Subject: Powder coating line for large steel panels

We fit out plants that make steel doors and partitions. We need an automated powder coating line that washes, dries, coats and cures, and we expect to order six complete lines a year.

The usual part is a hollow steel panel 4,000 mm long, 1,830 mm high and 40 mm thick. It has two 60 mm eyes, 3,000 mm apart and 60 mm below the top edge. Other parts are up to 180 mm thick and bring their own hangers. Part and carrying gear together can weigh 400 kg. One part must be finished every four minutes.

Our chemistry needs six baths in turn, the first at 55 °C, with at least 50 seconds of spray from each. The baths must not mix noticeably. Parts must be dry before coating. The powder needs at least 18 minutes in air at 200 °C, and parts need 20 minutes to cool before anyone handles them.

Both faces are coated automatically, with room for touch-up by hand on each side. We want to reuse the overspray of our main colour. It must be possible to clean up after one colour while coating goes on. A 20-minute stop in coating must not stop the washing.

The halls are 58 m by 13 m, with 4.5 m clear height and roof steelwork that takes hanging loads. Each has 400 V three-phase at 1,000 kVA, air at 6 bar, water, drains, a stack and a cable tray 3.9 m up. We supply the control cabinet and two winch lifts for loading. Everything stands indoors, so powder must stay inside the equipment, and dust explosion protection has to follow the EN standards.

Our fitters must reach the main conveyor drive without a lifting platform.

This is a mid-priced product. Price matters, but stoppages cost us more.

---

**What four minutes and a 4 m panel demand**

The line needs six wash stages, five places in the curing oven (5 × 4 = 20 min), six places before coating and six for cooling (24 min each). The load case is 400 kg on two suspension points, about 1,960 N each.

**Design decisions**

1. **Parts queue sideways.** End to end, the 17 oven and queue places alone would take 17 × 4 = 68 m, and the hall has 58 m. So each part hangs from a beam on two swivelling trolleys 2,600 mm apart. In the queues the beams stay parallel to the hall while the trolleys run on two rails slanted at 35°. Trolleys 260 mm long then put beams 260 × cos 35° = 213 mm apart, so parts 180 mm thick keep 33 mm between them.

2. **The chain runs on while parts wait.** A plain chain conveyor would stop every part whenever one stops. Here the chain runs in an upper rail and the trolleys in a lower one. A fixed dog pushes the raised heel of a see-saw flap on one trolley. A stop's ramp, or the tail of the trolley ahead, lifts the flap's nose. The heel sinks and the dog passes.

3. **The beam moves its second trolley, except where it can't.** On a slanted rail the force along the beam has a component along the rail. Straight across the dryer it has none, so two transfer chains on one line shaft push both trolleys there. Two more transfer chains serve the pre-coating queue with booth 1, and the loading bend.

4. **Track strength.** Rails are S235 channel, 60 × 30 × 6, in yokes at most 1,500 mm apart in the queues before coating, in the oven and for cooling.
   - A yoke there carries at most 1,500/260 = 5.8 trolleys of 200 kg, or 5,660 N an arm.
   - The wheel stands 64 mm from the middle of the 30 × 10 arm: 5,660 × 64/1,500 + 5,660/300 = 260 MPa.
   - S235 would have no margin, so yokes are S355 with 12 mm inside corner radii.
   - Hanging loads ask 1.5, so 355/260 = 1.4 is too little. Yokes must be 12 mm thick, which gives 217 MPa and 355/217 = 1.6.
   - At the oven's 200 °C S355 keeps about 280 MPa. Yokes there stand 1,087 mm apart and carry at most 1,087/260 = 4.2 trolleys, so 12 mm gives 157 MPa and 280/157 = 1.8.
   - The arms can't grow inward, where the flaps pass 5 mm away.

5. **The load beam** is S235 tube, 60 × 60 × 3. The hooks hang 200 mm outside the trolleys. At the pin hole that gives 1,960 × 200/9,050 = 43 MPa.

6. **One main drive, brought down within reach.** The chain leaves the dryer and drops from 3.57 m to about 2.05 m. There it passes a lubricator, a caterpillar drive and a take-up.
   - The drive's hub slips at 275 N m, which is 2,700 N at the chain. Ten loaded carriers at 130 N need 1,300 N; the rest is for the chain itself.
   - The gearmotor has to give 275 × 19/57 = 92 N m and is rated at 550.
   - The take-up moves 500 mm. Its springs, at 9.4 N/mm, push 375 N a leg when hot and about 560 N when the cooled chain is 40 mm shorter.

7. **Washing at a standstill.** Washing on the move at 63.5 mm/s, with 55 s of spray and 27 s of draining, takes 5.2 m a stage, or 31 m. Three chambers of 4.6 m with two baths each take 13.8 m.
   - Both pumps of a chamber feed the same sixteen risers, and only the drain over the working tank is open.
   - 16 × 8 nozzles × 5 l/min = 640 l/min, from pumps rated at 650.
   - Tanks, frame and sheets are stainless 304.

8. **Ovens with a floating hot box.** The inner box hangs from roof beams on sliding stirrups, inside a cold skin and walls 240 mm thick with rock wool.
   - It is fixed at mid-length. The outer stirrups stand 1.3 m from there, where it has grown 1.3 m × 180 K × 12 µm/(m·K) = 3 mm. They allow 10.
   - Half of five 400 kg loads on one 60 × 180 × 5 cross beam gives 9,810 × 3,350/4/96,500 = 85 MPa, before the box's own weight.
   - The curing oven needs an estimated 258 kW with ordinary panels. A 400 kg load every beat takes 400 × 0.48 × 180/240 = 144 kW instead of the 40 allowed for carriers, so about 362 of the 400 kW installed.
   - Switches and the stop in the heat are steel, their bought mechanisms running in graphite, and are worked by push-pull cables from cylinders outside.

9. **Two booths on parallel branches.** One can be cleaned while the other coats. They are welded from polypropylene sheet, 20 mm thick except for the roof ribs, on steel bases.
   - Each filter fan draws 10,500 m³/h (2.92 m³/s). Through about 5.1 m² of openings that is 0.57 m/s inward.
   - Booth 1 draws through a cyclone, whose powder is pumped back to the hopper. Booth 2 goes straight to its filter, so its overspray is not reused.

10. **Gun movers.** One stands on each side of each booth and carries three guns.
    - The guns work from 850 to 2,850 mm above the floor; the panel hangs from 955 to 2,785.
    - The stroke motor gives 31/0.0475 = 650 N at the belt, against about 110 N of carriage weight. A brake holds the carriage.
    - The approach of 500 mm sets the spraying distance. Its worm gear gives 14/0.02 = 700 N. An estimated 250 kg at 0.5 m/s² needs 125 N.

**Making six lines a year**

Six lines do not pay for moulds or press tools.

- Rails, frames and posts: sawn from stock channel and tube. Bends go through section rolls.
- Yokes, trolley plates, hooks and gussets: laser-cut plate, drilled where needed. Hooks stay bare to earth the part.
- Switch tongues: 42CrMo4, laser-cut and hardened.
- Tanks, pans, hoods and columns: laser-cut and folded, so inside bends are mostly 1.5 times the sheet thickness.
- Oven skins and liners: flat sheets, butt-welded from strips.
- Booth panels: routed and hot-air welded.
- Cyclone: rolled barrel, spun cone.
- Head and tail shafts, swivel pins and idlers: turned.
- Bought: chains, wheel sets, gearmotors, pumps, valves, fans, heaters, guns, guides, filter cartridges and safety devices.

**Cables and hoses**

- Each station ends in a terminal box or, at the ovens, a heater box, or plugs in at the hall's tray.
- Powder hoses loop up behind each gun column, high enough for the full stroke, and run to the powder centre in floor sleeves.

**Erecting and servicing**

1. Set the washer's tanks and frame, then pans, spray pipes, sides and roof.
2. Roll the trolleys into the free rails, add the upper rails, yokes and switches, bolt the track sections with four M8 bolts a joint, and hang the beams.
3. Build both ovens round their track.
4. Raise the service loop, thread the chain, then fit lubricator and drive.
5. Build booths, movers and platforms, then the open transfer chains.
6. Set up cyclone, filters, ducts and powder centre.

For service, one column side comes off to reach belt and idler, tank screens lift out through hatches, and filter cartridges come out through doors.

**Check against the brief**

| Target | Verdict |
|---|---|
| Hall 58 × 13 m, 4.5 m high | Met: 51.7 × 11.2 × 4.1 m |
| 4,000 × 1,830 mm panel | Met: 85 mm clear over the booth's suction box |
| 180 mm thick parts | Met for passage: 33 mm apart in a queue |
| 400 kg | Met by calculation for the load beam's section (43 of 235 MPa), and for yokes once they are 12 mm thick (355/217 = 1.6), with at most four beams in the loading queue, whose yokes stand about 1.9 m apart. Not shown for the oven's roof beams: the hot box's weight has to be added to their 85 MPa before release. Nor for the load beam's 3 mm wall under the pin's nut, which is slotted at the idle trolley: its bending is to be worked out, a plate as wide as the tube put under the nut if it falls short of 1.5, and the joint tested |
| Four minutes | To be tested. A beat has to be a whole number of dogs, so the inverter runs the chain at 68 mm/s for ten, 7 % above nominal |
| 50 s a bath | Met: 55 s, with little to spare. A part stands for a whole number of dogs, which pass every 24 s: 7 × 24 = 168 s, and it needs 164 |
| First bath 55 °C | 36 kW heater fitted. Warming a 400 kg load from 20 °C every beat takes 400 × 0.48 × 35/240 = 28 kW; the heat lost with steam and carried-over water has to be added before the heater's size is settled and tested |
| Baths apart | Missed as drawn: the pans keep an estimated 14 l at each change, so 15 parts an hour carry 210 l from each bath into its neighbour, of about 900 l in a tank. Each chamber's pans must fall to one sump at its middle, with the discs of both drain valves level with its floor. Feed pipes and cross tube there make room, and the pumps move beyond the tank screens, to go on drawing screened water; what then stays, also in the idle pump's feed pipe, is to be tested |
| Dry parts | 8 min at 130 °C; to be tested |
| 18 min at 200 °C | Met for time: 20 min with five beams in. Cure of thick parts standing close is to be tested |
| 20 min cooling | Met for time: 24 min |
| 20 min coating stop | Met for booth 1: 24 min, if the queue starts empty. Missed for booth 2, whose branch has one waiting place, unless its parts are sent to booth 1's queue and find it empty. The control must do so when booth 2 stops; booth 1 then coats them in booth 2's colour, which costs it a further cleaning |
| Both faces, touch-up | Met: movers and a platform on each side |
| Main colour reused | Met in booth 1 |
| Cleaning while coating | Met for the booths, as long as filter 2, which also draws off the powder centre, keeps running. Missed for the powder supply: one hopper feeds both booths, so coating stops while its colour is changed. Each booth needs a hopper of its own; the powder centre grows, and its place has to be worked out |
| Powder stays inside | 0.57 m/s inward; to be tested |
| Explosion protection | Flameless vents, isolation flaps and flame detectors to EN standards; the whole is to be assessed |
| 1,000 kVA | Met: 1,250 A at 400 V is 866 kVA |
| Drive within reach | Met with a low step: its shafts lie at 2.23 m. The transfer motors stand at about 3.6 m and need a platform |
| Mid price | Not costed |
| Few stoppages | Not shown: one chain and one gearmotor serve washer, oven and cooling, so likely failures, repair times and a spares list are to be worked out |

The model that follows doesn't yet have the thicker yokes, the sumps, the second hopper or the control's rule for booth 2. Yokes, sumps and hopper hold up its release, and so do the open sums for the oven's roof beams, the load beam's wall and the first bath's heater. The rule can follow with your control cabinet.

design.py (build123d, millimetres) builds the pieces and their assembly, and ends with product, the parts list, where each made piece names the folder of its shop programs. Its other words: bodies: what moves as one, the first standing still; joins: how the copies of a body hold; joints: a tree, each at 0 in the pose drawn; stops: copies that meet at the end of a range; couples: gears, screws, belts and cables; followers: pushed along until they touch; springs: their two ends; cables: drawn only; order: each copy with the way it comes from, and how far; show: about six seconds of the product at work; stands: false if it is held, hung or bolted down; mounted: what a wall, door or bench holds; yearly: how many are made in a year; spec: the ratings, loads, sizes and flows of such a product; drives: what moves each axis; tools: tool points with their payload. Part 1 of 6:

FILE: design.py
"""Automated powder coating line: power-and-free conveyor, washer, dryer, two booths with gun movers, recovery and curing oven."""

from collections import defaultdict
from functools import cache, partial
from math import acos, atan, atan2, ceil, cos, degrees, floor, hypot, radians, sin, sqrt, tan

from build123d import *


# ---- Layout: x of each straight line of track, which all run along y
BOOTH_1_X, OVEN_EXIT_X, DRYER_EXIT_X, BOOTH_2_X, DRYER_ENTRY_X, WASHER_X = 0, 2430, 2990, 4340, 5460, 7690
SLANT = 35  # of every slanted rail, from x
BEND_R = 762
TROLLEY_PITCH = 2600
FREE_Z, POWER_Z = 3410, 3570  # middles of the lower and the upper rail

# ---- Stock sections: width, height, wall
TUBE_30, TUBE_40, TUBE_50, TUBE_60, TUBE_80 = (30, 30, 3), (40, 40, 2), (50, 50, 3), (60, 60, 3), (80, 80, 4)

# ---- Materials and finishes
S235, S355, C45, DC01 = "mild steel S235", "structural steel S355", "steel C45", "steel DC01"
STAINLESS, ALLOY_STEEL, ALUMINIUM, PP, EPDM = "stainless steel 304", "alloy steel 42CrMo4", "aluminium 6061-T6", "PP", "rubber EPDM"
TRACK_GREY, WALL_GREY, ROOF_GREY, FRAME_GREY = "#59636a paint", "#c9c9c9 paint", "#5b646d paint", "#7c7b74 paint"
ORANGE, AMBER, YELLOW, WHITE, BLACK = "#cf5f1b paint", "#f59c0c paint", "#d6b52c paint", "#e4e4e2 paint", "#1e1f20 paint"
DARK_GREY, MOTOR_GREY, BARE, ZINC, BOOTH_WHITE = "#4a4b46 paint", "#39424c paint", "steel", "zinc steel", "#dededc plastic"
RAIL_GREY, BRIGHT_ORANGE = "#66665e paint", "#f0650f paint"

X, Y, Z = Vector(1, 0, 0), Vector(0, 1, 0), Vector(0, 0, 1)
ON_Z = (Align.CENTER, Align.CENTER, Align.MIN)
CLEAR = {5: 5.5, 6: 6.6, 8: 9, 12: 13.5, 16: 17.5}  # clearance holes, ISO 273


# ======================================================================================================================
# Features that many pieces share
# ======================================================================================================================
def block(x0, x1, y0, y1, z0, z1, mode=Mode.ADD):
    with Locations(((x0 + x1) / 2, (y0 + y1) / 2, (z0 + z1) / 2)):
        Box(abs(x1 - x0), abs(y1 - y0), abs(z1 - z0), mode=mode)


def window(*limits):
    block(*limits, mode=Mode.SUBTRACT)


def boss(d, length, starts, along=Z, mode=Mode.ADD):
    with Locations(*[Plane(start, z_dir=along) for start in starts]):
        Cylinder(d / 2, length, align=ON_Z, mode=mode)


def holes(d, depth, starts, along=Z):
    boss(d, depth, starts, along, Mode.SUBTRACT)


def grid(xs, ys, zs=(0,)):
    return [(x, y, z) for x in xs for y in ys for z in zs]


def spread(count, pitch, middle=0):
    return [middle + (k - (count - 1) / 2) * pitch for k in range(count)]


def outline(corners, plane=Plane.XY):
    with BuildSketch(plane) as sketch:
        Polygon(*corners, align=None)
    return sketch.sketch


def slab(corners, thickness, z=0, mode=Mode.ADD):
    extrude(outline(corners, Plane.XY.offset(z)), amount=thickness, dir=Z, mode=mode)


def rect(x0, x1, y0, y1):
    return [(x0, y0), (x1, y0), (x1, y1), (x0, y1)]


def mirrored(half):
    """A whole outline from its half on +x."""
    return [*half, *[(-x, y) for x, y in reversed(half)]]


def beside(path, distance, closed=False):
    """The path moved to its left."""
    points, moved = [Vector(*p) for p in path], []
    for k, p in enumerate(points):
        before = p - points[k - 1] if k or closed else points[1] - p
        after = points[(k + 1) % len(points)] - p if k < len(points) - 1 or closed else before
        a, b = (Z.cross(way.normalized()) for way in (before, after))
        moved.append(tuple(p + (a + b) * (distance / (1 + a.dot(b))))[:2])
    return moved


def folded(path, t, plane=Plane.XY, radii=None):
    """Section of a folded sheet that lies to the left of the path. Every bend has an inside radius of 1.5 t, unless radii has one for its corner."""
    left = beside(path, t)
    with BuildSketch(plane) as sketch:
        Polygon(*path, *reversed(left), align=None)
        for k in range(1, len(path) - 1):
            a, b, c = (Vector(*p) for p in path[k - 1 : k + 2])
            inside, outside = (left[k], path[k]) if (b - a).cross(c - b).Z > 0 else (path[k], left[k])
            r = (radii or {}).get(path[k], 1.5 * t)
            for corner, radius in ((inside, r), (outside, r + t)):
                fillet(sketch.vertices().sort_by_distance((*corner, 0))[0], radius)
    return sketch.sketch


def tube_section(section):
    # A stock tube's round corners are drawn sharp
    w, h, wall = section
    with BuildSketch(Plane.YZ) as sketch:
        Rectangle(w, h)
        Rectangle(w - 2 * wall, h - 2 * wall, mode=Mode.SUBTRACT)
    return sketch.sketch


def channel_section(section):
    w, h, wall = section
    return outline(mirrored([(w / 2, 0), (w / 2, h), (w / 2 - wall, h), (w / 2 - wall, wall)]), Plane.YZ)


def round_section(d, wall=0, plane=Plane.YZ):
    with BuildSketch(plane) as sketch:
        Circle(d / 2)
        if wall:
            Circle(d / 2 - wall, mode=Mode.SUBTRACT)
    return sketch.sketch


def slot_section(length, width, plane):
    with BuildSketch(plane) as sketch:
        SlotOverall(length, width)
    return sketch.sketch


def hexagon(across, z):
    with BuildSketch(Plane.XY.offset(z)) as sketch:
        RegularPolygon(across / 2, 6, major_radius=False)
    return sketch.sketch


def turn(profile):
    """Revolves corners (radius, z) about z."""
    revolve(outline(profile, Plane.XZ), Axis.Z)


def tray_walls(length, width, height, t, ends=(1, 1)):
    """A tray about z with its bottom on z = 0. ends: which of the walls on -x and +x it has."""
    x0, x1 = (way * (length / 2 - 3 * t * end) for way, end in zip((-1, 1), ends))
    extrude(folded([(-width / 2, height), (-width / 2, 0), (width / 2, 0), (width / 2, height)], t, Plane.YZ.offset(x0)), amount=x1 - x0, dir=X)
    path = [(-length / 2, height)] * ends[0] + [(-length / 2, 0), (length / 2, 0)] + [(length / 2, height)] * ends[1]
    extrude(folded(path, t, Plane.XZ), amount=width / 2 - 3 * t, both=True)


def tube(section, length, start=0, end=0):
    """Square tube along x from 0. start, end: mitres in degrees, which lean with y."""
    with BuildPart() as part:
        spare = section[0] * bool(start or end)
        extrude(Pos(-spare, 0, 0) * tube_section(section), amount=length + 2 * spare, dir=X)
        if spare:
            split(bisect_by=Plane((0, 0, 0), z_dir=(1, -tan(radians(start)), 0)))
            split(bisect_by=Plane((length, 0, 0), z_dir=(-1, tan(radians(end)), 0)))
    return part.part


def plate(corners, t, *drilled):
    """Flat plate on z = 0. drilled: (diameter, places) for each size of hole."""
    with BuildPart() as part:
        slab(corners, t)
        for d, places in drilled:
            holes(d, t, places)
    return part.part


def sheet(path, t, width):
    """Folded sheet with upright bends, standing on z = 0."""
    with BuildPart() as part:
        extrude(folded(path, t), amount=width, dir=Z)
    return part.part


# ======================================================================================================================
# The lists of pieces, copies, joins and steps
# ======================================================================================================================
PIECES, MAKERS, PLACES, BODIES = {}, {}, defaultdict(list), defaultdict(list, frame=[])
JOINS, ORDER, MOUNTED, JOINTS, STOPS, COUPLES, FOLLOWERS, DRIVES, TOOLS, SPRINGS, CABLES = ([] for _ in range(11))


def listed(name, entry):
    def note(maker):
        PIECES[name], MAKERS[name] = entry, cache(maker)
        return maker

    return note


def made(name, material, finish):
    return listed(name, {"folder": name.lower().replace(" ", "_").replace("-", "_"), "material": material, "finish": finish})


def bought(name, article, finish, grams, material=S235, **more):
    return listed(name, {"bought": article, "finish": finish, "grams": grams, "material": material, **more})


def family(name, material, finish, maker):
    """One of several pieces that differ only in their sizes."""
    if name not in PIECES:
        made(name, material, finish)(maker)
    return name


def tapped(d, pitch, starts, along, depth):
    return [{"male": False, "d": d, "pitch": pitch, "from": p, "to": Vector(p) + along * depth} for p in starts]


def at(origin, x=X, z=Z):
    """A place whose x and z axes point as given."""
    return Location(Plane(origin, x_dir=x, z_dir=z))


def facing(origin, z):
    """A place for a round piece whose axis points along z."""
    return Location(Plane(origin, z_dir=z))


def upright(x, y, z=0, side=Y):
    """A place for a tube that stands on (x, y, z)."""
    return at((x, y, z), Z, side)


def on_edge(a, b, z, t):
    """A place for a flat sheet that stands on z, to the left of the line from a to b."""
    way = (Vector(*b) - Vector(*a)).normalized()
    return at(Vector(*a) + Z.cross(way) * t + Z * z, way, way.cross(Z))


class Site:
    """A station's own frame. Pieces are put into it in the order of assembly."""

    def __init__(self, place=Location(), body="frame", steps=ORDER):
        self.place, self.body, self.steps = place, body, steps

    def point(self, *p):
        return (self.place * Pos(*p)).position

    def way(self, v):
        return self.point(*v) - self.place.position

    def within(self, place=Location(), body=None):
        return Site(self.place * place, body or self.body, self.steps)

    def step(self, copies, way, travel):
        moves = {"path": [self.way(move) for move in way]} if isinstance(way, list) else {"from": self.way(way), "travel": travel}
        self.steps.append({"put": copies, **({"in_place": way} if isinstance(way, str) else moves)})

    def put(self, name, place=Location(), way=Z, travel=100, mounted=False, body=None, **joins):
        """Puts in one copy, coming from way; with way None it comes as part of the one before. joins: weld=[copies], press=[copies] and so on."""
        PLACES[name].append(self.place * place)
        copy = f"{name}-{len(PLACES[name])}"
        BODIES[body or self.body].append(copy)
        JOINS.extend([copy, other, kind] for kind, others in joins.items() for other in others)
        MOUNTED.extend([copy] * mounted)
        if way is None:
            self.steps[-1]["put"].append(copy)
        elif isinstance(way, str):
            self.steps.append({"put": [copy], "in_place": way})
        else:
            self.step([copy], way, travel)
        return copy

    def strut(self, kind, a, b, way=Z, travel=100, mitre=0, **more):
        """Puts in a square tube from a to b. kind: label, section, material, finish."""
        label, section, material, finish = kind
        run = Vector(b) - Vector(a)
        length = round(run.length, 2)
        name = family(f"{label} {length:.0f}", material, finish, lambda: tube(section, length, mitre, mitre))
        return self.put(name, at(a, run, Z if abs(run.Z) < 0.01 else Y if abs(run.Z) > 0.99 * length else run.cross(Z)), way, travel, **more)

    def wall(self, kind, a, b, low, high, way=None, travel=100, ports=(), **more):
        """Puts in an upright sheet to the left of a to b, from its right. kind: label, thickness, material, finish. ports: (x, y, z, diameter)."""
        label, t, material, finish = kind
        start, run = Vector(*a), Vector(*b) - Vector(*a)
        length, along = round(run.length, 2), run.normalized()
        drilled = [(d, [((Vector(x, y) - start).dot(along), z - low, 0)]) for x, y, z, d in ports
                   if abs((Vector(x, y) - start).cross(along).Z) < 300 and 0 < (Vector(x, y) - start).dot(along) < length]
        name = family(f"{label} {length:.0f}{' with ports' * bool(drilled)}", material, finish, lambda: plate(rect(0, length, 0, high - low), t, *drilled))
        return self.put(name, on_edge(a, b, low, t), way or along.cross(Z), travel, **more)

    def screws(self, name, seats, way, travel=40, path=None):
        """Screws whose heads bear at seats and point toward way."""
        return [self.put(name, facing(seat, way), None if k else path or way, travel) for k, seat in enumerate(seats)]

    def bolts(self, bolt, nut, seats, way, grip, travel=40, path=None):
        """Bolts whose heads bear at seats, and their nuts, grip further on."""
        self.screws(bolt, seats, way, travel, path)
        self.screws(nut, [Vector(seat) - way * grip for seat in seats], -way, 25)

    def aside(self):
        """A bench on which a group is built; fit() then brings it in."""
        return Site(self.place, self.body, [])

    def fit(self, bench, name, way=Z, travel=100):
        self.steps.append({"group": name, "steps": bench.steps})
        self.step([f"@{name}"], way, travel)

    def joint(self, name, kind, on, where, axis, limits=None, **more):
        JOINTS.append({"name": name, "type": kind, "on": on, "moves": name, "at": self.point(*where), "axis": self.way(axis), **({"range": limits} if limits else {}), **more})

    def cable(self, d, finish, *through):
        """through: (body, point, direction) along its way."""
        CABLES.append({"d": d, "finish": finish, "through": [[body, self.point(*p), self.way(Vector(v).normalized())] for body, p, v in through]})

    def lead(self, d, *corners, finish="black rubber", bend=4):
        """A cable that lies still, laid along straight runs. bend: its radius, in diameters."""
        points = [Vector(p) for p in corners]
        runs = [(b - a).normalized() for a, b in zip(points, points[1:])]
        through = [(points[0], runs[0])]
        for a, p, b, before, after in zip(points, points[1:], points[2:], runs, runs[1:]):
            radius = min(bend * d, 0.49 * (p - a).length, 0.49 * (b - p).length)
            through += [(p - before * radius, before), (p + after * radius, after)]
        self.cable(d, finish, *[(self.body, p, v) for p, v in [*through, (points[-1], runs[-1])]])


HALL = Site()


def copies(name):
    return [place * MAKERS[name]() for place in PLACES[name]]


# ======================================================================================================================
# Standard fasteners
# ======================================================================================================================
CAP_HEADS = {5: (8.5, 5, 4), 6: (10, 6, 5), 8: (13, 8, 6)}  # ISO 4762: across, high, key
BUTTON_HEADS = {5: (9.5, 2.75, 3), 6: (10.5, 3.3, 4)}  # ISO 7380
HEXAGONS = {8: (13, 5.3, 6.8), 12: (18, 7.5, 10.8), 16: (24, 10, 14.8)}  # across flats, ISO 4017 head, ISO 4032 nut
PLAIN_WASHERS = {6: (6.4, 12, 1.6), 16: (17, 30, 3)}  # ISO 7089: bore, outside, thick


def shank(d, length):
    turn([(0, 0), (d / 2, 0), (d / 2, 0.6 - length), (d / 2 - 0.6, -length), (0, -length)])


def make_cap_screw(d, length):
    across, high, key = CAP_HEADS[d]
    with BuildPart() as part:
        shank(d, length)
        boss(across, high, [(0, 0, 0)])
        extrude(hexagon(key, high), amount=-0.55 * high, mode=Mode.SUBTRACT)
    return part.part


def make_button_screw(d, length):
    across, high, key = BUTTON_HEADS[d]
    with BuildPart() as part:
        shank(d, length)
        turn([(0, 0), (across / 2, 0), (across / 2, 0.15 * high), (0.4 * across, 0.55 * high), (0.22 * across, high), (0, high)])
        extrude(hexagon(key, high), amount=-0.55 * high, mode=Mode.SUBTRACT)
    return part.part


def make_bolt(d, length):
    with BuildPart() as part:
        shank(d, length)
        extrude(hexagon(HEXAGONS[d][0], 0), amount=HEXAGONS[d][1])
    return part.part


def make_nut(d, collar=0):
    with BuildPart() as part:
        extrude(hexagon(HEXAGONS[d][0], 0), amount=HEXAGONS[d][2])
        if collar:
            boss(1.35 * d, collar, [(0, 0, HEXAGONS[d][2])])
        holes(d, 2 * d, [(0, 0, 0)])
    return part.part


def make_plain_washer(d):
    bore, outside, thick = PLAIN_WASHERS[d]
    with BuildPart() as part:
        turn(rect(bore / 2, outside / 2, 0, thick))
    return part.part


def make_threaded_rod(d, length):
    with BuildPart() as part:
        shank(d, length)
    return part.part


def standard(name, article, maker, *sizes):
    listed(name, {"bought": article})(lambda: maker(*sizes))
    return name


CAP_SCREWS = (5, 16), (5, 20), (5, 30), (6, 12), (6, 20), (6, 30), (6, 55), (8, 20)
M5_16, M5_20, M5_30, M6_12, M6_20, M6_30, M6_55, M8_20 = (standard(f"Cap screw M{d}x{n}", f"ISO4762 M{d}x{n}", make_cap_screw, d, n) for d, n in CAP_SCREWS)
COVER_SCREW = standard("Cover screw M5x10 with nylon patch", "ISO7380 M5x10", make_button_screw, 5, 10)
BOLTS = (8, 35), (8, 100), (12, 45), (16, 100)
SHORT_BOLT_M8, BOLT_M8, BOLT_M12, BOLT_M16 = (standard(f"Bolt M{d}x{n}", f"ISO4017 M{d}x{n}", make_bolt, d, n) for d, n in BOLTS)
NUT_M12, NUT_M16 = (standard(f"Nut M{d}", f"ISO4032 M{d}", make_nut, d) for d in (12, 16))
NYLON_NUT = standard("Nylon-insert nut M8", "ISO7040 M8", make_nut, 8, 2.4)
SET_SCREW = standard("Set screw M8x12", "ISO4026 M8x12", make_threaded_rod, 8, 12)
WASHER_M6, WASHER_M16 = (standard(f"Plain washer M{d}", f"ISO7089 M{d}", make_plain_washer, d) for d in (6, 16))
LOCK_NUT, GROMMET_WALL = "Lock nut M16", 4


@bought(LOCK_NUT, "all-metal lock nut ISO 7042 M16, for 300 C", ZINC, 35, threads=tapped(16, 2, [(0, 0, 0)], Z, 16.4))
def make_lock_nut():
    return make_nut(16, 1.6)


def spring_pin(d, length):
    """Lies about z; its slit is left off"""

    def make_spring_pin():
        with BuildPart() as part:
            turn([(0.3 * d, -length / 2), (0.45 * d, -length / 2), (d / 2, 0.2 * d - length / 2), (d / 2, length / 2), (0.3 * d, length / 2)])
        return part.part

    name = f"Spring pin {d}x{length}"
    bought(name, f"slotted spring pin ISO 8752 {d} x {length}", "blackened steel", round(0.004 * d * d * length, 1), "spring steel")(make_spring_pin)
    return name


def make_grommet(bore, t):
    """Its flange lies on z = 0; its lip snaps behind the sheet."""
    seat = bore / 2 + GROMMET_WALL
    with BuildPart() as part:
        turn([(bore / 2, 3), (seat + 3, 3), (seat + 3, 0), (seat, 0), (seat, -t), (seat + 0.8, -t), (seat - 0.5, -t - 3), (bore / 2, -t - 3)])
    return part.part


def grommet_hole(bore):
    return bore + 2 * GROMMET_WALL


def fit_grommet(site, where, out, bore, t, wall):
    name = f"Grommet {bore} in {t:g}"
    bought(name, f"rubber grommet, {bore} bore, for sheet {t:g} thick", "black rubber", round(bore * (t + 8) / 50), EPDM)(lambda: make_grommet(bore, t))
    site.put(name, facing(where, out), out, 30, snap=[wall])


# ======================================================================================================================
# Terminal boxes: each station's cables end at one, and the switch cabinet plugs in there
# ======================================================================================================================
BOX_L, BOX_W, BOX_H, BOX_PLATE_T, BOX_LUG_T, BOX_SCREWS, EARTH_Y = 160, 76, 75, 12, 6, grid([0], spread(2, 190)), -140


@bought("Terminal box", "terminal box IP65 with two-channel emergency stop button and keyed 400 V and 24 V sockets", "#d8d4c4 plastic", 700, "PC")
def make_terminal_box():
    with BuildPart() as part:
        block(*spread(2, BOX_W), *spread(2, BOX_L), 0, BOX_H)
        block(-15, 15, -105, 105, 0, BOX_LUG_T)
        holes(CLEAR[5], BOX_LUG_T, BOX_SCREWS)
        turn([(0, BOX_H), (11, BOX_H), (11, BOX_H + 15), (20, BOX_H + 15), (20, BOX_H + 25), (0, BOX_H + 29)])
        boss(34, 25, grid([BOX_W / 2], spread(2, 70), [BOX_H / 2]), X)
    return part.part


@made("Box plate", S235, DARK_GREY)
def make_box_plate():
    return plate(rect(-35, 35, EARTH_Y - 20, 115), BOX_PLATE_T, (5, BOX_SCREWS), (6, [(0, EARTH_Y, 0)]))


EARTH_STUD_H = 24  # to the wire's lug


@bought("Earth stud", "weld-on earthing boss M12, bare stainless steel, with cable lug, toothed washer and nut", "stainless steel", 150, STAINLESS)
def make_earth_stud():
    with BuildPart() as part:
        boss(30, EARTH_STUD_H + 3, [(0, 0, 0)])
        extrude(hexagon(HEXAGONS[12][0], EARTH_STUD_H + 3), amount=HEXAGONS[12][2])
        boss(12, EARTH_STUD_H + 18, [(0, 0, 0)])
    return part.part


def fit_earth_stud(site, where, out, on):
    """Returns where its wire ends.."""
    site.put("Earth stud", facing(where, out), out, 30, weld=[on])
    return Vector(where) + out * EARTH_STUD_H


def earth(face, wire):
    """The station's own earth screw in a box plate. wire: its corners, from the box."""
    face.put(WASHER_M6, Pos(0, EARTH_Y, 0))
    face.screws(M6_12, [(0, EARTH_Y, PLAIN_WASHERS[6][2])], Z)
    face.lead(4, *wire)


def fit_terminal_box(site, where, out, on=None):
    """Stands upright on a wall or post, on a plate welded to it. Returns the middles of its lower and upper face."""
    face = site.within(at(where, Z.cross(out), out))
    if on:
        face.put("Box plate", weld=[on])
        face = face.within(Pos(0, 0, BOX_PLATE_T))
    face.put("Terminal box")
    face.screws(M5_16, [(x, y, BOX_LUG_T) for x, y, _ in BOX_SCREWS], Z)
    if on:
        earth(face, [(-25, -BOX_L / 2, 5), (-25, EARTH_Y, 5), (-5, EARTH_Y, 5)])
    return [Vector(where) + out * (BOX_PLATE_T * bool(on) + BOX_H / 2) + Z * z for z in spread(2, BOX_L)]


# ======================================================================================================================
# Track: two tiers of twin channels in yokes. The chain runs in the upper one, the trolleys in the lower one.
# Straights, bends and switches are welded and painted in the shop as sections, whose end yokes are bolted together on site
# ======================================================================================================================
RAIL = (60, 30, 6)  # cold-drawn track channel with parallel flanges, 48 +-0.3 inside: high, flange, wall
SLOT = 20
GAUGE = SLOT / 2 + RAIL[1]  # from the middle of the track to a channel's back
RAIL_FOOT, RAIL_HEAD = FREE_Z - RAIL[0] / 2, POWER_Z + RAIL[0] / 2
YOKE_T, YOKE_ARM, YOKE_BRIDGE = 10, 35, 40
YOKE_ROUND = 12  # in the corners of the arms, which carry the lower rail
SPLICE_BOLTS = grid(spread(2, 100), [14]) + grid(spread(2, 144), [RAIL_FOOT - RAIL_HEAD + 30])
DOG_ROOM = 70  # kept free to each side between the tiers, for dogs and flaps
STOCK_RAIL = 3820
YOKE_PITCH, QUEUE_YOKE_PITCH = 3000, 1500  # at most
FROG_ANGLE, FROG_GAP, FROG_YOKE = 26, 352, 510  # where the two rails between the roads of a switch begin, and their first yoke
TONGUE_PIVOT, TONGUE_AIM, TONGUE_SWING, TONGUE_T, FROG_T = (320, 33), 14, 5.5, RAIL[2], 12
TONGUE = [(110, SLOT / 2), (345, SLOT / 2), (345, 40), (330, 62), (270, 43), (200, 27), (110, SLOT / 2 + 1)]  # swung over, its tip lies against the far flange
TONGUE_SHAFT_D, TONGUE_SQUARE, TONGUE_PIN, ACTUATOR_H, ACTUATOR_SCREWS = 20, 14, (2.5, 20), 46, grid((70, 115), (0,))
ACTUATOR_END, FERRULE_L = 142, 20
CEILING_Z, HANGER_PLATE = 3800, (200, 120, 6)  # of both ovens
LEAD_Z = RAIL_HEAD + 62
TRAY_Z = RAIL_HEAD + 300  # the hall's cable tray

# Corners of the slanted rails that take a beam's idle trolley; the dog trolley's rail lies one trolley pitch toward -y. The S-bend takes both trolleys; the dryer's corner is the dog trolley's, and the idle one's rail lies one pitch toward +y
S_BEND_Y, DRYER_CROSS_Y, BUFFER_Y, BRANCH_Y, RETURN_Y, OVEN_CROSS_Y, COOLING_Y, LOADING_Y = 23600, 30900, 27800, 27290, 15520, 6480, -1325, -9320
RETURN_RISE = 70  # a transfer chain runs back in a third tier, so far over the upper rail
CHAIN_END, WHEEL_GAP, LOADING_GAP = 35, 121, 143  # it turns so many degrees into a bend, or at a gap in the upper rail
BOOTH_HEAD, LOADING_HEAD = FROG_GAP + WHEEL_GAP, 854  # from the next bend
OILER_Y, OIL_PORT_D = 200, 10
BOTH_TIERS = (FREE_Z, POWER_Z)


def make_rail(length, ports=()):
    with BuildPart() as part:
        extrude(channel_section(RAIL), amount=length, dir=X)
        if ports:
            holes(OIL_PORT_D, RAIL[2], grid(ports, [0]))
    return part.part


def bend_centre(inner):
    """From the back of a bent channel to the centre of its bend, along its flanges."""
    return GAUGE - BEND_R if inner else GAUGE + BEND_R


def make_rail_bend(angle, inner):
    with BuildPart() as part:
        revolve(channel_section(RAIL), Axis((0, 0, bend_centre(inner)), Y if inner else -Y), angle)
    return part.part


def rail(length, ports=()):
    return family(f"Rail {length}{' with oil port' * bool(ports)}", S235, TRACK_GREY, lambda: make_rail(length, ports))


def rail_bend(angle, inner):
    return family(f"{'Inner' if inner else 'Outer'} bend {angle}", S235, TRACK_GREY, lambda: make_rail_bend(angle, inner))


def yoke_arm(foot, neck):
    """Its corners from the back of the upper rail at neck, round the dogs' room and the lower rail's foot, and up its outside."""
    shelf, wide = foot + RAIL[0], DOG_ROOM + 30
    return [(GAUGE, neck), (DOG_ROOM, neck - 5), (DOG_ROOM, shelf + 15), (GAUGE, shelf), (GAUGE, foot), (wide - 10, foot), (wide, foot + 20), (wide, neck + 10)]


def yoke(top, crown=(), drilled=()):
    """Lies about z = 0, with y = 0 at the head of the upper rail. crown: further corners toward its middle."""
    wide, arm = GAUGE + YOKE_ARM, yoke_arm(RAIL_FOOT - RAIL_HEAD, -RAIL[0])
    with BuildPart() as part:
        slab(mirrored([(GAUGE, 0), *arm, (wide, top - 20), (wide - 20, top), *crown]), YOKE_T, -YOKE_T / 2)
        fillet([edge for edge in part.edges().filter_by(Axis.Z) if round(abs(edge.center().X)) == DOG_ROOM], YOKE_ROUND)
        for d, places in drilled:
            holes(d, YOKE_T, [(x, y, -YOKE_T / 2) for x, y, _ in places])
    return part.part


OVEN_YOKE_TOP = CEILING_Z - HANGER_PLATE[2] - RAIL_HEAD


@made("Yoke", S355, TRACK_GREY)
def make_yoke():
    """Its middle hole takes an M12 hanger from the hall's steelwork, which swings as the ovens' rails grow."""
    return yoke(YOKE_BRIDGE, drilled=[(CLEAR[12], [(0, YOKE_BRIDGE / 2, 0)]), (CLEAR[8], SPLICE_BOLTS)])


@made("Saddle yoke", S355, TRACK_GREY)
def make_saddle_yoke():
    """Its saddle carries the third tier, so it hangs by its two upper holes."""
    return yoke(YOKE_BRIDGE, [(GAUGE, YOKE_BRIDGE), (GAUGE, RETURN_RISE)], [(CLEAR[8], SPLICE_BOLTS)])


@made("Oven yoke", S355, DARK_GREY)
def make_oven_yoke():
    """Its notch takes a third tier, where there is one."""
    return yoke(OVEN_YOKE_TOP, [(GAUGE + 1, y) for y in (OVEN_YOKE_TOP, RETURN_RISE)])


@made("Hanger plate", S235, DARK_GREY)
def make_hanger_plate():
    length, width, t = HANGER_PLATE
    return plate(rect(*spread(2, length), *spread(2, width)), t)


@made("Tongue", ALLOY_STEEL, "blackened steel")
def make_tongue():
    """Like frog plate and chain bridge, it lies about z = 0 with its origin where the bend leaves the line."""
    with BuildPart() as part:
        slab(TONGUE, TONGUE_T, -TONGUE_T / 2)
        with Locations(TONGUE_PIVOT):
            Box(TONGUE_SQUARE + 0.2, TONGUE_SQUARE + 0.2, TONGUE_T, mode=Mode.SUBTRACT)
        holes(TONGUE_PIN[0], 60, [(TONGUE_PIVOT[0], SLOT / 2, 0)], Y)
    return part.part


def chain_bridge(edge, radius):
    """Where a chain has one road only, it closes the other's slot, flush with the flanges and butt-welded to them."""
    with BuildPart() as part:
        slab([(75, edge), (FROG_GAP, edge), (FROG_GAP, BEND_R - FROG_GAP / tan(radians(FROG_ANGLE))), (75, BEND_R - 75 / tan(radians(FROG_ANGLE)))], RAIL[2], -RAIL[2] / 2)
        holes(2 * radius, RAIL[2], [(0, BEND_R, -RAIL[2] / 2)])
    return part.part


@made("Chain bridge", S235, TRACK_GREY)
def make_chain_bridge():
    return chain_bridge(SLOT / 2, BEND_R - SLOT / 2 + 0.1)


@made("Curved chain bridge", S235, TRACK_GREY)
def make_curved_chain_bridge():
    return chain_bridge(-SLOT / 2, BEND_R + SLOT / 2)


@made("Frog plate", S355, TRACK_GREY)
def make_frog_plate():
    """Reaches forward between the two roads. The tongue slides on it, so the actuator's shaft bears no wheel.."""
    pivot = Vector(*TONGUE_PIVOT, -FROG_T / 2)
    with BuildPart() as part:
        slab([(225, 11), (465, 11), (465, 100), (440, 120), (330, 61), (270, 36), (225, 21)], FROG_T, -FROG_T / 2)
        holes(TONGUE_SHAFT_D + 0.5, FROG_T, [pivot])
        holes(6, FROG_T, [pivot + Vector(screw).rotate(Axis.Z, TONGUE_AIM) for screw in ACTUATOR_SCREWS])
    return part.part


TONGUE_ACTUATOR = "pneumatic swing actuator, 25 bore, 10 stroke on a 100 lever, 6 bar, with position sensors"
SWING_HEAD = "swing head for a push-pull cable: cam slide of 80 stroke on a 100 lever, all steel with graphite bushes, for 400 C"


def tongue_housing():
    extrude(slot_section(160, 36, Plane((62, 0, 0))), amount=-ACTUATOR_H)
    holes(TONGUE_SHAFT_D, 30, [(0, 0, 0)], -Z)
    holes(CLEAR[6], ACTUATOR_H, ACTUATOR_SCREWS, -Z)


@bought("Tongue actuator", TONGUE_ACTUATOR, "aluminium", 600, ALUMINIUM)
def make_tongue_actuator():
    with BuildPart() as part:
        tongue_housing()
    return part.part


@bought("Swing head", SWING_HEAD, BARE, 1300)
def make_swing_head():
    with BuildPart() as part:
        tongue_housing()
        boss(16, 10 + FERRULE_L, [(ACTUATOR_END - 10, 0, -ACTUATOR_H / 2)], X)
    return part.part


@bought("Swing head shaft", SWING_HEAD, BARE, 90)
@bought("Tongue shaft", TONGUE_ACTUATOR, BARE, 90)
def make_tongue_shaft():
    with BuildPart() as part:
        boss(TONGUE_SHAFT_D - 0.04, 30 + FROG_T - 1, [(0, 0, -30)])
        block(*spread(2, TONGUE_SQUARE), *spread(2, TONGUE_SQUARE), 0, FROG_T + TONGUE_T - 0.2)
        holes(TONGUE_PIN[0], TONGUE_SQUARE, [(0, -TONGUE_SQUARE / 2, FROG_T + TONGUE_T / 2)], Y)
    return part.part


class Bend:
    """A bend that leaves a line at its corner. It comes along way and goes on along out."""

    def __init__(self, corner, way, out, switch=False):
        self.angle = round(way.get_angle(out))
        self.way, self.out, self.switch = way, out, switch
        self.tiers = BOTH_TIERS  # those that open into the line
        self.hand = 1 if way.cross(out).Z > 0 else -1
        reach = BEND_R * tan(radians(self.angle / 2))
        self.start, self.end, self.side = corner - way * reach, corner + out * reach, Z.cross(way) * self.hand
        self.centre, self.rails = self.start + self.side * BEND_R, []

    def along(self, angle):
        """Point and heading so many degrees into the bend."""
        heading = self.way.rotate(Axis.Z, self.hand * angle)
        return self.centre - Z.cross(heading) * (self.hand * BEND_R), heading

    def lay(self, site, z, inner, way=Z, travel=100):
        skipped = CHAIN_END if z not in self.tiers else FROG_ANGLE if self.switch and not inner else 0
        point, heading = self.along(skipped)
        inward = Z.cross(heading) * (self.hand * (-1 if inner else 1))
        copy = site.put(rail_bend(self.angle - skipped, inner), at(point - inward * GAUGE + Z * z, heading, inward), way, travel)
        self.rails.append((copy, z, skipped))
        return copy

    def holds(self, point, start, end):
        """Whether the point lies on it between these two angles."""
        arm = point - self.centre
        return abs(arm.length - BEND_R) < 1 and start - 0.1 < degrees(atan2(arm.dot(self.way), -arm.dot(self.side))) < end + 0.1

    def rails_at(self, point, tier=None):
        return [copy for copy, z, skipped in self.rails if tier in (None, z) and self.holds(point, skipped, self.angle)]


class Straight:
    """A straight of track. Its rails are cut at cuts and left out at switches; both count from its start."""

    def __init__(self, start, end, cuts=()):
        self.start, self.end, self.way, self.length = start, end, (end - start).normalized(), (end - start).length
        self.cuts, self.pitch, self.yokes = list(cuts), YOKE_PITCH, [0, *cuts, self.length]
        self.gaps, self.rails, self.oil_ports = [], [], []

    def reach(self, point):
        return (point - self.start).dot(self.way)

    def holds(self, point):
        return abs((point - self.start).cross(self.way).Z) < 1 and -1 < self.reach(point) < self.length + 1

    def cut(self, s):
        self.cuts.append(s)
        self.yokes.append(s)

    def branch(self, bend, first_yoke):
        s, on = self.reach(bend.start), round(bend.way.dot(self.way))
        self.gaps += [(z, bend.hand * on, *sorted((s, s + on * FROG_GAP))) for z in bend.tiers]
        self.yokes = [s, *self.yokes, s + on * first_yoke]

    def lay(self, site, z, round_links=()):
        """Rails come from above; those that close round links of a chain, from the side."""
        for hand in (1, -1):
            gaps = [(a, b) for tier, side, a, b in self.gaps if (tier, side) == (z, hand)]
            marks = sorted([0, self.length, *self.cuts, *(s for gap in gaps for s in gap)])
            for a, b in zip(marks, marks[1:]):
                if b - a > 2 and not any(low < (a + b) / 2 < high for low, high in gaps):
                    inward = Z.cross(self.way) * -hand
                    place = at(self.start + self.way * a - inward * GAUGE + Z * z, self.way, inward)
                    name = rail(floor(b - a + 0.01), [round(s - a) for s in self.oil_ports if a < s < b and z == FREE_Z])
                    sideways = any(a - CHAIN_L < self.reach(point) < b + CHAIN_L for point in round_links)
                    self.rails.append((site.put(name, place, -inward if sideways else Z), z, hand, a, b))

    def open(self, a, b):
        """Leaves the upper rail out between two points."""
        self.gaps += [(POWER_Z, hand, self.reach(a), self.reach(b)) for hand in (1, -1)]

    def rails_at(self, point, tier=None, hand=None):
        s = self.reach(point)
        return [copy for copy, z, side, a, b in self.rails if a - 1 < s < b + 1 and tier in (None, z) and hand in (None, side)] if self.holds(point) else []

    def stations(self):
        """Where yokes stand: no two close together, none too far apart."""
        kept = []
        for s in self.yokes:
            if all(abs(s - other) > 60 or abs(s - other) > 2 and s in self.cuts for other in kept) and -1 < s < self.length + 1:
                kept.append(s)
        kept.sort()
        return kept + [a + (b - a) * k / spans for a, b in zip(kept, kept[1:]) for spans in [ceil((b - a) / self.pitch)] for k in range(1, spans)]


class Crossing:
    """A rail from one line to another: bend, straight, bend. ways: along each line into its corner. switches: where the line runs on."""

    def __init__(self, x0, y0, x1, rise, ways, switches):
        a, b = Vector(x0, y0), Vector(x1, y0 + rise * abs(x1 - x0) * tan(radians(SLANT)))
        out = (b - a).normalized()
        self.first, self.last = Bend(a, ways[0], out, switches[0]), Bend(b, ways[1], -out, switches[1])
        self.straight = Straight(self.first.end, self.last.end)

    def at_x(self, x):
        """Point and heading of the rail at x, and the bend that it lies in there, if any."""
        for bend in (self.first, self.last):
            if abs(x - bend.start.X) < abs(bend.end.X - bend.start.X):
                point, heading = bend.along(degrees(acos(1 - abs(x - bend.start.X) / BEND_R)))
                return point + (bend.centre - point).normalized() * (WHEELBASE**2 / 8 / BEND_R), heading, bend  # both guide rollers lie on the arc
        run = self.straight
        return run.start + run.way * ((x - run.start.X) / run.way.X), run.way, None


def twin(x0, y0, x1, last_switch=(False, True), first_switch=(True, False)):
    """The two slanted rails on which beams go sideways, running toward -y. The chain pushes the dog trolley, whose beam draws the idle one."""
    return [Crossing(x0, y0 - k * TROLLEY_PITCH, x1, -1, (-Y, Y), (first_switch[k], last_switch[k])) for k in (0, 1)]


S_BEND = Crossing(WASHER_X, S_BEND_Y, DRYER_ENTRY_X, 1, (Y, -Y), (False, False))
DRYER_CROSS = [Crossing(DRYER_ENTRY_X, DRYER_CROSS_Y + k * TROLLEY_PITCH, DRYER_EXIT_X, 0, (Y, Y), (not k, not k)) for k in (0, 1)]
BUFFER = twin(DRYER_EXIT_X, BUFFER_Y, BOOTH_1_X, first_switch=(True, True))
BRANCH = twin(DRYER_EXIT_X, BRANCH_Y, BOOTH_2_X)
RETURN = twin(BOOTH_2_X, RETURN_Y, BOOTH_1_X, last_switch=(True, True))
OVEN_CROSS = twin(BOOTH_1_X, OVEN_CROSS_Y, OVEN_EXIT_X)
COOLING = twin(OVEN_EXIT_X, COOLING_Y, BOOTH_1_X)
LOADING = [Crossing(BOOTH_1_X, LOADING_Y - k * TROLLEY_PITCH, WASHER_X, 1, (-Y, -Y), (not k, not k)) for k in (0, 1)]
CROSSINGS = [S_BEND, *DRYER_CROSS, *BUFFER, *BRANCH, *RETURN, *OVEN_CROSS, *COOLING, *LOADING]
BENDS = [bend for crossing in CROSSINGS for bend in (crossing.first, crossing.last)]


def line(*bends, parts=()):
    """A line through the starts of these bends, cut at each; parts: (stretch, number of equal rails in it)."""
    marks = [(bend.start - bends[0].start).length for bend in bends]
    cuts = marks[1:-1] + [marks[k] + (marks[k + 1] - marks[k]) * j / n for k, n in parts for j in range(1, n)]
    return Straight(bends[0].start, bends[-1].start, cuts)


WASHER_LINE = line(LOADING[1].last, LOADING[0].last, S_BEND.first, parts=[(1, 7)])
DRYER_ENTRY_LINE = line(S_BEND.last, DRYER_CROSS[0].first, DRYER_CROSS[1].first)
DRYER_EXIT_LINE = line(DRYER_CROSS[1].last, DRYER_CROSS[0].last, BRANCH[1].first)
BOOTH_2_LINE = line(BRANCH[0].last, BRANCH[1].last, RETURN[0].first, RETURN[1].first, parts=[(1, 2)])
BOOTH_1_LINE = line(BUFFER[0].last, BUFFER[1].last, RETURN[0].last, RETURN[1].last, OVEN_CROSS[0].first, OVEN_CROSS[1].first, parts=[(1, 3)])
OVEN_EXIT_LINE = line(OVEN_CROSS[0].last, OVEN_CROSS[1].last, COOLING[0].first, COOLING[1].first)
UNLOADING_LINE = line(COOLING[0].last, COOLING[1].last, LOADING[0].first, LOADING[1].first)
LINES = [WASHER_LINE, DRYER_ENTRY_LINE, DRYER_EXIT_LINE, BOOTH_2_LINE, BOOTH_1_LINE, OVEN_EXIT_LINE, UNLOADING_LINE]
STRAIGHTS = LINES + [crossing.straight for crossing in CROSSINGS]
SWITCHES = [(bend, next(run for run in LINES if run.holds(bend.start))) for bend in BENDS if bend.switch]
for bend in (BUFFER[1].first, LOADING[0].first, *(bend for crossing in DRYER_CROSS for bend in (crossing.first, crossing.last))):
    bend.tiers = (FREE_Z,)  # a transfer chain ends in its upper rail
for bend, run in SWITCHES:
    run.branch(bend, FROG_YOKE + WHEEL_GAP * (bend is RETURN[1].last))
for crossing in (*BUFFER, *OVEN_CROSS, *COOLING):
    crossing.straight.pitch = QUEUE_YOKE_PITCH
for crossing in LOADING:
    crossing.straight.cut(crossing.straight.length - STOCK_RAIL)
LOADING[0].straight.yokes += [LOADING_HEAD - 150, LOADING_HEAD + 400]
DRYER_EXIT_LINE.gaps.append((POWER_Z, -1, *[DRYER_EXIT_LINE.reach(BRANCH[0].first.start)] * 2))  # a joint
CHAIN_HEADS = [(BOOTH_1_LINE, RETURN[1].last.start + Y * BOOTH_HEAD), (LOADING[0].straight, LOADING[0].straight.start + LOADING[0].straight.way * LOADING_HEAD)]
for (run, point), gap in zip(CHAIN_HEADS, (WHEEL_GAP, LOADING_GAP)):
    run.open(point, point + run.way * gap)
CHAIN_EXIT = Bend(Vector(DRYER_ENTRY_X, DRYER_CROSS_Y + 1941), Y, X)  # here the main chain leaves the dryer for its service loop
DRYER_ENTRY_LINE.open(CHAIN_EXIT.start, DRYER_ENTRY_LINE.end)
DRYER_ENTRY_LINE.yokes.append(DRYER_ENTRY_LINE.reach(CHAIN_EXIT.start))
WASHER_LINE.oil_ports.append(OILER_Y - WASHER_LINE.start.Y)
OVEN_SPAN, DRYER_SPAN = (0, 8700), (28930, 34930)  # along y
OVEN_HANGERS, YOKES = {OVEN_SPAN: {}, DRYER_SPAN: {}}, {}
# No air, seal or sensor is in the heat: push-pull cables lead from an oven's tongues and stop through its wall on +x, at these y, to cylinders outside
CABLE_PORTS, CONTROL_CABLES = {OVEN_SPAN: (5200, 2500, 2650), DRYER_SPAN: (30900, 31350)}, {OVEN_SPAN: [], DRYER_SPAN: []}


class Transfer:
    """The way of a transfer chain, as legs in the order in which it pushes: (bend, from angle, to angle) or (straight, from, to)."""

    def __init__(self, crossing, *more, reach=None):
        self.legs = [(crossing.first, CHAIN_END, crossing.first.angle), (crossing.straight, 0, reach or crossing.straight.length), *more]

    def holds(self, point):
        return any(lies_on(point, *leg) for leg in self.legs)


def lies_on(point, on, a, b):
    return on.holds(point, *sorted((a, b))) if isinstance(on, Bend) else on.holds(point) and a - 1 < on.reach(point) < b + 1


def spot(on, s):
    """Point and heading so far along a bend or a straight."""
    return on.along(s) if isinstance(on, Bend) else (on.start + on.way * s, on.way)


BOOTH_CHAIN = Transfer(BUFFER[1], (BUFFER[1].last, BUFFER[1].last.angle, 0), (BOOTH_1_LINE, *map(BOOTH_1_LINE.reach, (BUFFER[1].last.start, CHAIN_HEADS[0][1]))))
LOADING_CHAIN = Transfer(LOADING[0], reach=LOADING_HEAD)
DRYER_CHAINS = [Transfer(crossing, (crossing.last, crossing.last.angle, CHAIN_END)) for crossing in DRYER_CROSS]
TRANSFERS = [BOOTH_CHAIN, LOADING_CHAIN, *DRYER_CHAINS]


def oven_at(point):
    return next((span for span in OVEN_HANGERS if span[0] < point.Y < span[1] and point.X < WASHER_X - BEND_R), None)


def rails_at(point, tier=None):
    return [copy for on in (*STRAIGHTS, *BENDS) for copy in on.rails_at(point, tier)]


def hang_yoke(point, way):
    """Where all rails end outside an oven, each section has a yoke of its own, and four bolts draw the two together."""
    oven = oven_at(point)
    name = "Oven yoke" if oven else "Saddle yoke" if any(transfer.holds(point) for transfer in TRANSFERS) else "Yoke"
    before, after = (point + way * s for s in spread(2, YOKE_T))
    spliced = not oven and not set(rails_at(before)) & set(rails_at(after))
    for p in (before, after) if spliced else (point,):
        askew = any((flap.position - p - Z * flap.position.Z).length < FLAP_NOSE and flap.x_axis.direction.cross(way).length > 0.01 for flap in PLACES["Dog flap"])  # in a bend
        copy = HALL.put(name, at(p + Z * RAIL_HEAD, Z.cross(way), way), [way * 60, Z * 250] if askew else Z, 250, mounted=not oven, weld=rails_at(p))
        YOKES[copy] = p
    if spliced:
        for seats in (SPLICE_BOLTS[::2], SPLICE_BOLTS[1::2]):  # each side of the track in turn
            HALL.within(at(point + way * YOKE_T + Z * RAIL_HEAD, Z.cross(way), way)).bolts(SHORT_BOLT_M8, NYLON_NUT, seats, Z, 2 * YOKE_T)


def cap_oven_yokes():
    for k, place in enumerate(PLACES["Oven yoke"], 1):
        point = YOKES[f"Oven yoke-{k}"]
        OVEN_HANGERS[oven_at(point)][HALL.put("Hanger plate", place * at((0, OVEN_YOKE_TOP, 0), X, Y), weld=[f"Oven yoke-{k}"])] = point


def hang_yokes():
    for run in STRAIGHTS:
        for s in run.stations():
            hang_yoke(*spot(run, s))
    for crossing in LOADING:  # the longest bends have a yoke at their middle
        hang_yoke(*crossing.first.along(crossing.first.angle / 2))


def yokes_at(point):
    return [copy for copy, p in YOKES.items() if (p - point).length < 1]


def lay_valve_lead(port, elbow):
    """Air and sensor wires come from the valves on the hall's cable tray."""
    HALL.lead(8, port, elbow, (elbow.X, elbow.Y, LEAD_Z))


def fit_switch(number, bend, run):
    name, (u, v) = f"tongue {number}", TONGUE_PIVOT
    pivot, aim = bend.start + bend.way * u + bend.side * v, bend.way.rotate(Axis.Z, bend.hand * TONGUE_AIM)
    frog = lambda tier: [copy for copy, z, skipped in bend.rails if skipped and z == tier] + run.rails_at(bend.start + bend.way * (FROG_GAP + 9), tier, bend.hand * round(bend.way.dot(run.way)))
    flat = lambda z: at(bend.start + Z * z, bend.way, Z * bend.hand)
    if POWER_Z in bend.tiers:
        curved = bend in (BUFFER[1].last, BRANCH[1].last, RETURN[1].last, OVEN_CROSS[1].last, COOLING[1].last)  # the chain comes in by the bend
        far = run.rails_at(bend.start + bend.way * u, POWER_Z) if curved else [copy for copy, z, skipped in bend.rails if z == POWER_Z and not skipped]
        HALL.put("Curved chain bridge" if curved else "Chain bridge", flat(POWER_Z - RAIL[0] / 2 + RAIL[2] / 2), [Z * -15, bend.side * 400], weld=frog(POWER_Z)[:1] + far)
    HALL.put("Frog plate", flat(RAIL_FOOT - FROG_T / 2), -Z, weld=frog(FREE_Z))
    tongue = HALL.put("Tongue", flat(RAIL_FOOT + TONGUE_T / 2), [Z * 80, bend.side * 400], body=name)
    site = HALL.within(at(pivot + Z * (RAIL_FOOT - FROG_T), aim))
    oven = oven_at(pivot)
    actuator = site.put("Swing head" if oven else "Tongue actuator", way=-Z)
    shaft = site.put("Swing head shaft" if oven else "Tongue shaft", Rot(0, 0, -bend.hand * TONGUE_AIM), None, body=name)
    HALL.put(spring_pin(*TONGUE_PIN), facing(pivot + Z * (RAIL_FOOT + TONGUE_T / 2), bend.side), bend.side, 37, body=name, press=[tongue])
    site.screws(M6_55, [(x, y, -ACTUATOR_H) for x, y, _ in ACTUATOR_SCREWS], -Z, 70)
    port, elbow = (site.point(x, 0, -ACTUATOR_H / 2) for x in (ACTUATOR_END + FERRULE_L * bool(oven), 300))
    site.joint(name, "hinge", "frame", (0, 0, 0), Z * bend.hand, [0, TONGUE_SWING])
    if oven:
        CONTROL_CABLES[oven].append((name, TONGUE_SWING, port, elbow))
    else:
        lay_valve_lead(port, elbow)
        DRIVES.append({"joint": name, "by": [actuator, shaft], "rated": 29, "peak": 29, "speed": 30})


# ======================================================================================================================
# Carriers: a beam on two swivelling trolleys, with the part on two loose hooks. The trolley toward -y has a see-saw flap, whose
# raised heel the chain's dogs push. A stop's ramp, or the tail of the trolley ahead, lifts the flap's nose: the heel sinks and the dogs pass
# ======================================================================================================================
PART_L, PART_H, PART_T, PART_TOP = 4000, 1830, 40, 2785
BEAM, BEAM_Z = TUBE_60, 3225
WHEEL_D, WHEEL_W, WHEEL_IN, WHEELBASE, AXLE_D, GUIDE_D = 46, 18, 12, 110, 12, SLOT - 2

TROLLEY_T, TROLLEY_L, TROLLEY_BODY = 10, 260, 156  # queued nose to tail, parts 200 wide stay 13 apart
TROLLEY_FOOT, BUMPER_FOOT, RAMP_FOOT, LUG_TOP = -50, 32, 38, 80  # from the middle of the free rail, like all heights below
FLAP_AT, FLAP_T, FLAP_NOSE, FLAP_HEEL, FLAP_W, HEEL_W, FLAP_PIN_D = (53, 70), 15, 123, 110, 70, 130, 8
FLAP_TILT, FLAP_SWING, RAMP_TOP = 10, 12, FLAP_AT[1] - FLAP_T / 2  # its weight tilts it nose down, which raises the heel to 96
SHOULDER_X = FLAP_AT[0] + FLAP_NOSE + 2 - TROLLEY_L
HEEL_X = FLAP_AT[0] - FLAP_HEEL + 0.5  # where a dog meets the raised heel, or the idle trolley's lug
DOG_T, DOG_TOP = 12, 119
PUSHER_DOG = (130, 84)  # wide, foot: it clears lugs and lowered heels, and keeps a heel for 32 degrees of a bend; a transfer's dog has it from 31
LUG_DOG_FOOT = 72
AXLE_Z = RAIL[2] + WHEEL_D / 2 - RAIL[0] / 2
SWIVEL_D, SWIVEL_SHANK, SWIVEL_THREAD, SWIVEL_TAIL, SWIVEL_PLAY = 25, 20, 16, 25, 1  # the nut tightens on the shank and leaves the pin free to turn
SWIVEL_L, SWIVEL_HOLE = FREE_Z + TROLLEY_FOOT - BEAM_Z - BEAM[1] / 2, SWIVEL_SHANK + 0.5
BEAM_PLAY = 15  # each way, of the idle trolley's pin: on the dryer's cross rails one trolley may lead by 279
HOOK_T, HOOK_W, HOOK_SEAT, HOOK_TIP, HOOK_PITCH, EYE_D, EYE_DOWN = 10, 30, 25, 30, 3000, 60, 60  # for 200 kg each
HOOK_DROP = round(BEAM_Z - PART_TOP + EYE_DOWN - sqrt(EYE_D**2 - HOOK_T**2) / 2, 2)
CHAIN_PITCH, CHAIN_D, CHAIN_Z = 203.2, 18, POWER_Z + AXLE_Z
CHAIN_L, ROLLER_AHEAD = 4 * CHAIN_PITCH, 40
CONVEYOR_TRAVEL, BUFFER_TRAVEL, DRYER_TRAVEL, LOADING_TRAVEL = [-6350, 0], [0, 450], [0, 700], [0, 700]
BLADE_T, BLADE_RAMP, BLADE_STROKE = 20, 60, 80
# x of the beams that wait on each pair of slanted rails
QUEUES = [(LOADING, (*spread(3, 250, 6880), 7450)), (COOLING, spread(6, 250, 1610)), (BUFFER, spread(6, 213, 1335)), (BRANCH, (3640,)), (RETURN, (1670,)),
          (OVEN_CROSS, spread(5, 340, OVEN_EXIT_X / 2))]
WASHED_Y, DRYING_Y, SPRAYED_Y = 14170, 28510, 16320  # middles of the beams on the lines
BOOTH_STOP_YS = 19250, 13690
LOADING_STOPS = 1400, 3400  # along the long slanted rail, where parts are taken off and hung on
# The two winch lifts that serve these places stand on portals of their own, and are left out like the switch cabinet


def trolley_plate(back):
    """back: its corners above the rail, from the nose to the tail. Only the guide rollers and the neck between them reach into the lower slot."""
    end, neck, flange = TROLLEY_BODY / 2, (WHEELBASE - SLOT) / 2 - 1, RAIL[2] + 2 - RAIL[0] / 2
    belly = mirrored([(TROLLEY_L / 2, BUMPER_FOOT), (end, BUMPER_FOOT), (end, flange), (neck, flange), (neck, -35), (30, -35), (20, TROLLEY_FOOT)])
    slab([*back, *reversed(belly)], TROLLEY_T, -TROLLEY_T / 2)
    for x in spread(2, WHEELBASE):
        holes(AXLE_D + 0.2, TROLLEY_T, [(x, AXLE_Z - 0.1, -TROLLEY_T / 2)])
        window(*spread(2, AXLE_D + 0.2, x), AXLE_Z - 0.1, TROLLEY_FOOT, *spread(2, TROLLEY_T))


@made("Trolley plate", S355, BARE)
def make_trolley_plate():
    """Of the idle trolley. Where the beam can't draw it, a transfer's long dog pushes its lug."""
    with BuildPart() as part:
        trolley_plate(mirrored([(TROLLEY_L / 2, RAMP_TOP), (-HEEL_X, RAMP_TOP), (-HEEL_X, LUG_TOP)]))
    return part.part


def under_flap(x, tilt):
    return x, FLAP_AT[1] - FLAP_T / 2 / cos(radians(tilt)) - (x - FLAP_AT[0]) * tan(radians(tilt))


@made("Dog trolley plate", S355, BARE)
def make_dog_trolley_plate():
    """The flap lies on its nose; its tail is the ramp for the next trolley's flap."""
    (x, z), heel_down = FLAP_AT, FLAP_TILT - FLAP_SWING
    with BuildPart() as part:
        trolley_plate([under_flap(TROLLEY_L / 2, FLAP_TILT), under_flap(x + 15, FLAP_TILT), (x + 10, LUG_TOP), (x - 10, LUG_TOP), under_flap(x - 15, heel_down),
                       under_flap(SHOULDER_X + 18, heel_down), (SHOULDER_X + 15, LUG_TOP), (SHOULDER_X, LUG_TOP), (SHOULDER_X, RAMP_TOP), (SHOULDER_X - 4, RAMP_TOP), (-TROLLEY_L / 2, RAMP_FOOT)])
        holes(FLAP_PIN_D + 0.3, TROLLEY_T, [(x, z, -TROLLEY_T / 2)])
    return part.part


@made("Dog flap", S355, BARE)
def make_dog_flap():
    """Its pivot is the y axis."""
    half = [(FLAP_W / 2, FLAP_NOSE), (FLAP_W / 2, -35), (20, -50), (20, 20 - FLAP_HEEL), (HEEL_W / 2, 20 - FLAP_HEEL), (HEEL_W / 2, -FLAP_HEEL)]
    with BuildPart() as part:
        slab([(x, y) for y, x in mirrored(half)], FLAP_T, -FLAP_T / 2)
        window(-20, 20, *spread(2, TROLLEY_T + 1), *spread(2, FLAP_T))
        holes(FLAP_PIN_D, FLAP_W, [(0, -FLAP_W / 2, 0)], Y)
    return part.part


@bought("Wheel pair", f"conveyor wheel set: two {WHEEL_D} mm wheels and a guide roller on a cross, open ball races for 250 C", BARE, 480)
def make_wheel_pair():
    """The axle lies along y; the guide roller runs in the rail's lower slot."""
    with BuildPart() as part:
        boss(AXLE_D, 2 * WHEEL_IN, [(0, -WHEEL_IN, 0)], Y)
        boss(WHEEL_D, WHEEL_W, grid([0], (WHEEL_IN, -WHEEL_IN - WHEEL_W)), Y)
        boss(8, WHEEL_D / 2, [(0, 0, 0)], -Z)
        boss(GUIDE_D, 10, [(0, 0, 1 - WHEEL_D / 2)], -Z)
    return part.part


SWIVEL_PROFILE = [(0, SWIVEL_L), (SWIVEL_D / 2 - 1, SWIVEL_L), (SWIVEL_D / 2, SWIVEL_L - 1), (SWIVEL_D / 2, SWIVEL_PLAY), (SWIVEL_SHANK / 2, SWIVEL_PLAY),
                  (SWIVEL_SHANK / 2, -BEAM[1]), (SWIVEL_THREAD / 2, -BEAM[1]), (SWIVEL_THREAD / 2, 1.5 - BEAM[1] - SWIVEL_TAIL), (SWIVEL_THREAD / 2 - 1.5, -BEAM[1] - SWIVEL_TAIL), (0, -BEAM[1] - SWIVEL_TAIL)]


@made("Swivel pin", S355, BARE)
def make_swivel_pin():
    with BuildPart() as part:
        turn(SWIVEL_PROFILE)
    return part.part


@made("Load beam", S235, ZINC)
def make_load_beam():
    dog, idle = grid(spread(2, TROLLEY_PITCH, PART_L / 2), [0], [-BEAM[1] / 2])
    with BuildPart() as part:
        extrude(tube_section(BEAM), amount=PART_L, dir=X)
        holes(SWIVEL_HOLE, BEAM[1], [dog])
        extrude(slot_section(SWIVEL_HOLE + 2 * BEAM_PLAY, SWIVEL_HOLE, Plane(idle)), amount=BEAM[1], mode=Mode.SUBTRACT)
    return part.part


@made("Hook", S355, BARE)
def make_hook():
    """Hangs over the beam wherever the part needs it, and comes off to be stripped of powder. y runs up from the beam's middle."""
    side, top, seat, tip = BEAM[0] / 2 + 2, BEAM[1] / 2, -HOOK_DROP, PART_T / 2 + 5
    back, high, low = -side - HOOK_W, top + HOOK_SEAT, seat - HOOK_SEAT
    shank = [(-side, -top - 10), (HOOK_W / 2, -top - 90), (HOOK_W / 2, seat + 150), (-side, seat + 70)]  # between beam and part it lies on the line of the load
    return plate([(side, top), (side, 0), (side + 12, 0), (side + 12, high - 10), (side + 2, high), (back + 15, high), (back, high - 15), *[(x - HOOK_W, y) for x, y in shank],
                  (back, low + 15), (back + 15, low), (tip + 2, low), (tip + 12, low + 10), (tip + 12, seat + HOOK_TIP), (tip, seat + HOOK_TIP), (tip, seat), (8 - side, seat),
                  (-side, seat + 8), *reversed(shank), (-side, top)], HOOK_T)


@bought("Coated part", "customer's hollow steel panel 4000 x 1830 x 40", "#c05c1e paint", 80000, prop=True)
def make_coated_part():
    with BuildPart() as part:
        block(*spread(2, PART_T), *spread(2, PART_L), 0, -PART_H)
        holes(EYE_D, PART_T, grid([-PART_T / 2], spread(2, HOOK_PITCH), [-EYE_DOWN]), X)
    return part.part
